Subject: Bench rack for magnetic bead work in 24-well plates

Hello,

Our labs clean up DNA and proteins with magnetic beads in 24-well deep-well plates. We need a passive magnetic separation rack: set the plate on it, wait, and pipette off the liquid. It will be used by hand and on robots. We expect to take 400 a year, at a works cost of €180 or less.

The plates have the ANSI/SLAS footprint, 127.76 x 85.48 mm ±0.25, with corner radii of 1.6 to 4.8 mm. Wells are 4 x 6 at 18 mm pitch, centred, and 17 mm square outside. Their round bottoms (8.5 mm outside radius) end 1 to 3 mm above the skirt's lower edge. Inside the skirt, 111 x 75 mm is open. A full plate weighs about 300 g.

The plate must sit within 0.5 mm of centre along either side. Fingers or a gripper need 90 mm clear on its long sides and 50 mm on its short ones. The rack may raise it by 16 mm at most.

The rack must seat in robot nests made for the same footprint, with walls up to 6 mm high. Nest centres are 132.5 x 90.5 mm apart, and racks may stand side by side.

Nine tenths of 1 µm beads should be held within 5 minutes from 1 mL, and of 2.8 µm beads within 30 minutes from 10 mL. A 7 mm circle at the centre of each well must stay free of beads for the tip.

Keep it under 700 g, and under 10 N to lift off a steel bench. Steel tools will snap onto it: nothing may come loose under 100 N at any well position. Whatever locates the plate must take a 100 N push. It works from 4 to 80 °C, is wiped with 70% ethanol, and needs a strong colour that lasts.

Our contract maker is a general precision shop with lathes, mills, sheet-metal work, welding and printing. It buys in mouldings, castings, sintered parts, magnets and finishes.

Regards,
Laboratory equipment purchasing

The designer's answer:

**What the brief fixes**

The plate stands on its skirt, with its well bottoms 1 to 3 mm above that level. The magnets must therefore work from below, within a 16 mm rise. The hard loads come from handling: 100 N up at a well and 100 N sideways on a guide. The plate itself adds only 3 N.

**Pulling beads aside without blocking the tip**

1. *Magnets under the wells.* Posts between the wells would pull beads to the side, but 17 mm wells at 18 mm pitch leave 1 mm. One magnet goes under each well.

2. *A ring with a cone.* A solid disc must stay below the well's lowest point, so the nearest plastic is on the axis and beads collect under the tip. A ring with a 90° cone brings magnet material up beside the round bottom. It is 15.9 mm across and 8 mm high, with a 6.5 mm bore and a 13.5 mm cone mouth. The estimate is a clear circle of about 9 mm.

3. *Rings 3.5 mm proud of the deck.* The lowest well, 1 mm above the skirt, then clears the cone by 0.5 mm. The smallest plate, pushed into a corner, uses 0.4 mm of that. At 4 mm proud the well would touch in that pose. The 0.1 mm left must cover the tolerances of ring, seat and nest, which are still to be set.

4. *Poles in rows.* North faces up in the two outer rows and south in the two inner ones. Field above a repeating pattern fades roughly as exp(−2πz/λ). A checkerboard at this pitch has λ = 25.5 mm, which leaves 0.7% at 20 mm up. Rows in pairs have λ = 72 mm and leave about 17%, which full wells need. With like poles everywhere, the inner wells' field would peak on their axes.

5. *Sintered NdFeB, grade N48H, nickel plated.* Rings in a row sit in one another's reverse field, and this grade is chosen for service to 80 °C.

**Steel below, with no added height**

6. *A 112 x 76 x 3 mm mild steel backing plate under all the rings.* It turns the field upward, shields the bench and pulls each ring down. Estimated flux density reaches 1.85 T, so 3 mm has little in hand. The nests already demand a foot over 6 mm high, so the steel lies in a pocket cut up through that foot. Its underside is 4.8 mm above the bench and its screw heads 3.2 mm.

**Holding 24 magnets that push each other about**

7. *Blind stepped seats.* The estimated side force between rings is up to 19 N. A pilot 16 mm across and 1 mm high carries it and centres the ring. A ledge 1 mm wide sets the height. Above the pilot the seat opens to 16.3 mm, and inside the ledge it drops another 0.2 mm, so epoxy has a 0.2 mm film round and under the ring. A 1 mm floor keeps spills away from the steel.

8. *Flexible epoxy, no press fit.* Sintered magnet is brittle. The film covers about 165 mm² at the side and 120 mm² below; at 2 MPa that holds 570 N against the 100 N asked. From 20 to 80 °C the aluminium seat grows 8.15 x 23e-6 x 60 = 0.011 mm a side, about 6% of the film.

**One block for nest, seats and foot**

9. *Four corner guides, not a full frame.* A frame would shut out the gripper. Legs 14.5 mm long at the root leave at least 100 mm and 58 mm open. Guides bolted on would add pieces and alignment work against the €180 aim, so they are milled in one with the deck.

10. *A nest of 128.3 x 86.1 mm.* The largest plate has 0.14 mm of play a side; the smallest can move 0.44 mm from centre. The inner root radius is only 0.2 mm, so a centred skirt stands within 0.01 mm of the flat deck. Lead-ins 2.5 mm high at 14° steer the plate in.

11. *Guides 1.6 mm thick and 9 mm high.* Thickness is capped by the nest spacing: the outline is 131.5 x 89.3 mm, so centred neighbours stand 1.0 and 1.2 mm apart. A robot nest that keeps the smallest plate within 0.5 mm of centre lets the foot move 0.375 mm each way, and two racks then close by 0.75 mm at most. Guides 2 mm thick would leave only 0.2 and 0.4 mm for that, and touch. With 100 N at the top, and counting only the 12.9 mm of leg beyond the corner, stress is 100 x 9 / (12.9 x 1.6² / 6) = 164 MPa. 6061-T6 yields at about 275 MPa. At 12 mm high it would be 218 MPa; 9 mm still leaves 6.5 mm of upright wall below the lead-in.

12. *A foot of 127.76 x 85.48 x 6.1 mm.* The deck then passes over 6 mm nest walls.

13. *Aluminium 6061-T6, anodised blue.* The deck weighs about 170 g. In steel it would weigh about 500 g and take the rack past 900 g. Die casting needs a tool paid for by 400 pieces a year, and common casting alloys take dyed anodising poorly. Milling from plate needs no tool and gives a lasting colour.

**Making the pieces**

- Deck: milled in two set-ups. Nest, outline and seats share one zero, so the rings are centred under the wells. Inside corners are round for the cutters. Then anodised, dyed and sealed.
- Ring magnets, 9,600 a year: enough to carry a pressing tool. Cone and bore are pressed along the axis, with no undercut. Then sintered, ground on side and faces, barrelled, plated, marked and magnetised last. One shape serves both polarities.
- Backing plate: laser-cut flat from sheet, which suits the cost aim; the 2.4 mm holes are drilled. Tumbled and zinc plated.
- Bought: four stainless ISO 7045 M2 x 6 screws and clear flexible epoxy.

**Assembly, with the steel first**

1. Degrease the deck and screw the backing plate into its pocket from below.
2. Check each ring's pole mark.
3. Meter epoxy into a seat.
4. Push the ring in from above through a guide sleeve, cone up: inner rows first, then outer rows. The steel holds each ring on its ledge, so no clamps are needed.
5. Swab the bores and cure at room temperature.
6. Check height, pole and field at all 24 places, and try a plate for rocking.

**Check against the brief**

- Works cost of €180: not costed; quotes are needed before release. The one-piece deck, flat steel plate and single ring shape serve it.
- Volume of 400 a year: served by processes with one forming tool, the magnet's press tool.
- Mass: met, 580 g of 700 g.
- Plate raised: met, 13.5 mm of 16 mm. A plate hard against a guide can ride up the root by 0.2 mm more.
- Plate off centre: met, 0.44 mm of 0.5 mm for the smallest plate with the nest at its nominal size. The margin is thin: the nest may be milled at most 0.13 mm oversize.
- Access: met, 100 mm and 58 mm at the narrowest, for 90 mm and 50 mm.
- Robot nests: the foot fits, with 0.1 mm over a 6 mm wall.
- Racks side by side: met in nests that keep a plate within 0.5 mm of centre. Racks pushed towards each other still have 1.0 - 0.75 = 0.25 mm between them end to end, and 1.2 - 0.75 = 0.45 mm side to side. The brief doesn't give the nests' own size, so it is to be measured on the robots: racks clear each other in nests up to 128.7 x 86.6 mm.
- Bead times: to be tested. Estimates are 1 to 3 minutes for 1 µm beads from 1 mL, and 12 to 28 minutes for 2.8 µm beads from 10 mL.
- Clear centre of 7 mm: to be tested; estimate 9 mm.
- Lift off a steel bench: to be tested. Weight is 5.7 N and the estimated pull 1.5 N.
- 100 N at a well: 570 N by calculation, at an assumed 2 MPa. Epoxy softens with heat, so its strength at 80 °C is to be checked and the bond tested hot.
- 100 N on a guide: not shown. The 164 MPa leaves out the notch at the 0.2 mm inner root, and a push on a leg's very tip is the worst case. Both are to be worked out before release, then tested; past yield, the guides must be lower.
- 4 to 80 °C, ethanol and colour: materials chosen for it; bond and finish to be tested, and the rings' demagnetisation at 80 °C to be worked out. A hot plate's fit stays open: polypropylene (about 100e-6) outgrows the nest by 128 x 77e-6 x 60 = 0.59 mm at 80 °C, and the largest plate has 0.29 mm of play. A wider nest would miss the 0.5 mm, so the buyer must name the plates' plastic and temperature.

Trade-offs we accept:

- Single 1 µm beads in full wells may take 95 to 220 minutes, so full wells want larger beads.
- Plates with flat or closed undersides would stand on the magnets.
- The guides are symmetric, so the user must check where A1 is.
- The cones do not cushion a tip that bottoms.
- The blind bores need swabbing and drying.
- The rack must not be autoclaved or bleached.

design.py (build123d, millimetres) builds the pieces and their assembly, and ends with product, the parts list, where each made piece names the folder of its shop programs. Its other words: bodies: what moves as one, the first standing still; joins: how the copies of a body hold; order: each copy with the way it comes from, and how far; carries: the load of its use; yearly: how many are made in a year; spec: the ratings, loads, sizes and flows of such a product.

FILE: design.py
"""Magnetic bead separation rack for 24-well deep-well plates: a milled deck, 24 bonded ring magnets and a steel backing."""
from math import radians, tan

from build123d import *


# Wells of the plate, centred on its footprint
PITCH, COLUMNS, ROWS = 18, 6, 4
WELLS = GridLocations(PITCH, PITCH, COLUMNS, ROWS).locations

# Nest for a plate to ANSI/SLAS 1-2004 (SBS nest)
NEST_L, NEST_W = 128.3, 86.1
NEST_R = 1.6  # takes the standard's sharpest plate corner and a 3 mm cutter
FLOOR_R = 0.2  # root inside the nest: less than the plate's play, so that its skirt stands on the flat deck
LEAD_H, LEAD_ANGLE, LEAD_R = 2.5, 14, 2  # lead-in at the guides' tops

# Corner guides, flush with the deck's sides
WALL, GUIDE_H = 1.6, 9  # at a robot deck's pitch of 132.5 x 90.5, racks clear each other even off centre
LEG, LEG_ANGLE = 14.5, 12  # length at the root, lean of the end
SHOULDER_R, ROOT_R, LIP_R = 2, 1, 0.4

# Foot with the ANSI/SLAS 1-2004 footprint (SBS plate), for the bench or a robot's nest
FOOT_L, FOOT_W, FOOT_R = 127.76, 85.48, 3.2
FOOT_H, FOOT_CHAMFER = 6.1, 0.4  # as high as the medium flange of ANSI/SLAS 3-2004

# Deck
DECK_L, DECK_W = NEST_L + 2 * WALL, NEST_W + 2 * WALL
DECK_T, CORNER_R, EDGE_R = 7.4, 3.1, 0.6
DECK_Z = FOOT_H + DECK_T
TOP_Z = DECK_Z + GUIDE_H

# Ring magnet: a well's bottom dips into its cone
MAGNET_D, MAGNET_PROUD, MAGNET_CHAMFER = 15.9, 3.5, 0.2
MAGNET_H = 8
BORE_D, CONE_D, CONE_ANGLE = 6.5, 13.5, 90

# North is up in the two outer rows and south in the two inner ones: wide poles carry the field high into the wells,
# and the beads gather in a ring that leaves each centre clear
NORTH_WELLS = [well for well in WELLS if abs(well.position.Y) > PITCH]
SOUTH_WELLS = [well for well in WELLS if well not in NORTH_WELLS]

# Magnet seats: a pilot centres the ring and a ledge sets its height, which keeps the glue line round it and under it
GLUE_LINE = 0.2  # clear flexible epoxy; also seals the foot of the bore
PILOT_D, PILOT_H, LEDGE_D = 16, 1, 14
SEAT_D, SEAT_CHAMFER = MAGNET_D + 2 * GLUE_LINE, 0.2
SEAT_DEPTH = MAGNET_H - MAGNET_PROUD
SEAT_Z = DECK_Z - SEAT_DEPTH

# Backing plate in a pocket under the seats: it turns the field upward, shields the bench and holds the rings down
BACK_L, BACK_W, BACK_T, BACK_R = 112, 76, 3, 5.5
BACK_GAP, SEAT_FLOOR = 0.5, 1
POCKET_L, POCKET_W, POCKET_R = BACK_L + 2 * BACK_GAP, BACK_W + 2 * BACK_GAP, BACK_R + BACK_GAP
POCKET_Z = SEAT_Z - GLUE_LINE - SEAT_FLOOR
BACK_Z = POCKET_Z - BACK_T

# Its screws, ISO 7045 M2 x 6, stand between the seats
SCREWS = GridLocations(4 * PITCH, 2 * PITCH, 2, 2).locations
SCREW_D, SCREW_L, SCREW_PITCH, CLEARANCE_D = 2, 6, 0.4, 2.4
HEAD_D, HEAD_H, HEAD_R, RECESS_D, RECESS_W = 4, 1.6, 0.9, 2.2, 0.5
TAP_DEPTH, DRILL_DEPTH = 3.7, 4.4


def arcs_at(part, z):
    """The arcs at one height, smallest first. A blend that starts on an arc runs on along its tangent edges."""
    level = part.edges().filter_by(Plane.XY).filter_by_position(Axis.Z, z - 0.01, z + 0.01)
    return level.filter_by(GeomType.CIRCLE).group_by(SortBy.RADIUS)


def make_deck():
    with BuildPart() as deck:
        # Body, up to the guides' tops
        with BuildSketch(Plane.XY.offset(FOOT_H)):
            RectangleRounded(DECK_L, DECK_W, CORNER_R)
        extrude(amount=TOP_Z - FOOT_H)

        # Nest and its lead-in
        with BuildSketch(Plane.XY.offset(TOP_Z - LEAD_H)) as nest:
            RectangleRounded(NEST_L, NEST_W, NEST_R)
        extrude(amount=LEAD_H - GUIDE_H, mode=Mode.SUBTRACT)
        extrude(nest.sketch, amount=LEAD_H, taper=-LEAD_ANGLE, mode=Mode.SUBTRACT)
        fillet(arcs_at(deck, TOP_Z - LEAD_H)[0], LEAD_R)

        # Gaps for fingers or a gripper, which leave the four guides
        for plane, side in ((Plane.XZ, DECK_L), (Plane.YZ, DECK_W)):
            root = side / 2 - LEG
            top = root + GUIDE_H * tan(radians(LEG_ANGLE))
            with BuildSketch(plane):
                Polygon((-root, DECK_Z), (root, DECK_Z), (top, TOP_Z), (-top, TOP_Z), align=None)
            extrude(amount=DECK_L, both=True, mode=Mode.SUBTRACT)
        top_edges = deck.edges().group_by(Axis.Z)[-1]
        fillet(top_edges.group_by(SortBy.LENGTH)[0], SHOULDER_R)

        # Blends: the guides' inner lips, their roots, then the outer edges above and below
        fillet(arcs_at(deck, TOP_Z)[0], LIP_R)
        fillet(arcs_at(deck, DECK_Z)[-1], ROOT_R)
        fillet(arcs_at(deck, TOP_Z)[-1] + arcs_at(deck, FOOT_H)[0], EDGE_R)

        # Relief for the plate's skirt, which cuts the root blends back inside the nest
        with BuildPart(mode=Mode.SUBTRACT) as relief:
            with BuildSketch(Plane.XY.offset(DECK_Z)):
                RectangleRounded(NEST_L, NEST_W, NEST_R)
            extrude(amount=2 * ROOT_R)
            fillet(relief.edges().group_by(Axis.Z)[0], FLOOR_R)

        # Foot, and the pocket for the backing plate
        with BuildSketch():
            RectangleRounded(FOOT_L, FOOT_W, FOOT_R)
        extrude(amount=FOOT_H)
        with BuildSketch():
            RectangleRounded(POCKET_L, POCKET_W, POCKET_R)
        extrude(amount=POCKET_Z, mode=Mode.SUBTRACT)
        chamfer(deck.edges().group_by(Axis.Z)[0], FOOT_CHAMFER)

        # Blind tapped holes
        for d, depth in ((SCREW_D, TAP_DEPTH), (SCREW_D - SCREW_PITCH, DRILL_DEPTH)):
            with BuildSketch(Plane.XY.offset(POCKET_Z)):
                with Locations(SCREWS):
                    Circle(d / 2)
            extrude(amount=depth, mode=Mode.SUBTRACT)

        # Seats: glue band, pilot, and the glue pocket inside the ledge
        for d, depth in ((SEAT_D, SEAT_DEPTH - PILOT_H), (PILOT_D, SEAT_DEPTH), (LEDGE_D, SEAT_DEPTH + GLUE_LINE)):
            with BuildSketch(Plane.XY.offset(DECK_Z)):
                with Locations(WELLS):
                    Circle(d / 2)
            extrude(amount=-depth, mode=Mode.SUBTRACT)
        chamfer(arcs_at(deck, DECK_Z)[-1], SEAT_CHAMFER)
    return deck.part


def make_magnet(stock=0):
    """The ring as ground; with stock on its side and both faces, as sintered."""
    with BuildPart() as magnet:
        with BuildSketch(Plane.XY.offset(-stock)):
            Circle(MAGNET_D / 2 + stock)
        extrude(amount=MAGNET_H + 2 * stock)
        chamfer(magnet.edges().filter_by(GeomType.CIRCLE), MAGNET_CHAMFER + 2 * stock)
        with Locations((0, 0, MAGNET_H + stock)):
            cone_r = CONE_D / 2 + stock * tan(radians(CONE_ANGLE / 2))
            CounterSinkHole(BORE_D / 2, cone_r, counter_sink_angle=CONE_ANGLE)
    return magnet.part


def make_backing_plate():
    with BuildPart() as plate:
        with BuildSketch():
            RectangleRounded(BACK_L, BACK_W, BACK_R)
            with Locations(SCREWS):
                Circle(CLEARANCE_D / 2, mode=Mode.SUBTRACT)
        extrude(amount=BACK_T)
    return plate.part


def make_screw():
    with BuildPart() as screw:
        Cylinder(HEAD_D / 2, HEAD_H, align=(Align.CENTER, Align.CENTER, Align.MIN))
        fillet(screw.edges().group_by(Axis.Z)[-1], HEAD_R)
        Cylinder(SCREW_D / 2, SCREW_L, align=(Align.CENTER, Align.CENTER, Align.MAX))
        with BuildSketch(Plane.XY.offset(HEAD_H)):
            Rectangle(RECESS_D, RECESS_W)
            Rectangle(RECESS_W, RECESS_D)
        extrude(amount=-HEAD_H / 2, mode=Mode.SUBTRACT)
    return screw.part


if __name__ == "__main__":
    deck, magnet, backing_plate, screw = make_deck(), make_magnet(), make_backing_plate(), make_screw()
    assembly = Compound(children=[
        Location() * deck,  # Deck-1
        Pos(0, 0, BACK_Z) * backing_plate,  # Backing plate-1
        *[Pos(0, 0, BACK_Z) * place * Rot(180, 0, 0) * screw for place in SCREWS],  # Screw
        *[Pos(0, 0, SEAT_Z) * well * magnet for well in NORTH_WELLS],  # Ring magnet north
        *[Pos(0, 0, SEAT_Z) * well * magnet for well in SOUTH_WELLS],  # Ring magnet south
    ])

NORTH = [f"Ring magnet north-{n + 1}" for n in range(len(NORTH_WELLS))]
SOUTH = [f"Ring magnet south-{n + 1}" for n in range(len(SOUTH_WELLS))]
MAGNETS = NORTH + SOUTH
BACK_SCREWS = [f"Screw-{n + 1}" for n in range(len(SCREWS))]
RING = {"folder": "ring_magnet", "material": "magnet NdFeB", "finish": "#eceef0 satin nickel"}  # N48H for 80 C, plated Ni-Cu-Ni
RACK_N, PLATE_N = 5.7, 3  # weights of the rack, and of a plate with 10 mL in each well

product = {
    "name": "24-well plate magnetic separation rack",
    "yearly": 400,
    "pieces": {
        "Deck": {"folder": "deck", "material": "aluminium 6061-T6", "finish": "#1895dc anodised aluminium"},
        "Ring magnet north": RING,
        "Ring magnet south": RING,
        "Backing plate": {"folder": "backing_plate", "material": "mild steel S235", "finish": "zinc steel"},
        "Screw": {"bought": "ISO7045 M2x6", "material": "stainless steel 304", "finish": "stainless steel"},
    },
    "bodies": {"rack": ["Deck-1", "Backing plate-1", *BACK_SCREWS, *MAGNETS]},
    "joins": [[copy, "Deck-1", "glue"] for copy in MAGNETS],
    # Each magnet is pushed home alone; the backing plate then holds it on its ledge while the epoxy cures
    "order": [{"put": ["Deck-1"]},
              *[{"put": copies, "from": [0, 0, -1], "travel": 20} for copies in (["Backing plate-1"], BACK_SCREWS)],
              *[{"put": copies, "from": [0, 0, 1], "travel": 25} for copies in (SOUTH, NORTH)]],
    "carries": [{"on": ["Deck-1"], "newtons": PLATE_N}],  # the plate's skirt stands on the flat deck
    "spec": {
        "size": [DECK_L, DECK_W, TOP_Z],
        "grams": 580,
        # The nest takes plates that are open underneath; the foot seats in nests as deep as it is high
        "mates": [["Deck-1", "SBS nest"], ["Deck-1", "SBS plate"]],
        "wetted": [],
        "meets": ["water", "ethanol"],
        "range_c": [4, 80],
        "acts": [
            {"act": "lift", "mate": "bench", "from": 0, "to": 50, "grip": "Deck-1",
             "at": [0, 0, (FOOT_H + DECK_Z) / 2], "by": ["weight"],
             "curve": [[0, 0], [0.5, RACK_N], [50, RACK_N]], "source": "worked"},
            {"act": "plate in nest", "mate": "24-well deep-well plate", "from": GUIDE_H, "to": 0, "hold": "Deck-1",
             "at": [0, 0, DECK_Z], "by": ["weight of the plate"],
             "curve": [[GUIDE_H, -PLATE_N], [0.5, -PLATE_N], [0, 0]], "source": "worked"},
            {"act": "plate out of nest", "mate": "24-well deep-well plate", "from": 0, "to": GUIDE_H, "hold": "Deck-1",
             "at": [0, 0, DECK_Z], "by": ["weight of the plate"],
             "curve": [[0, 0], [0.5, PLATE_N], [GUIDE_H, PLATE_N]], "source": "worked"},
        ],
    },
}
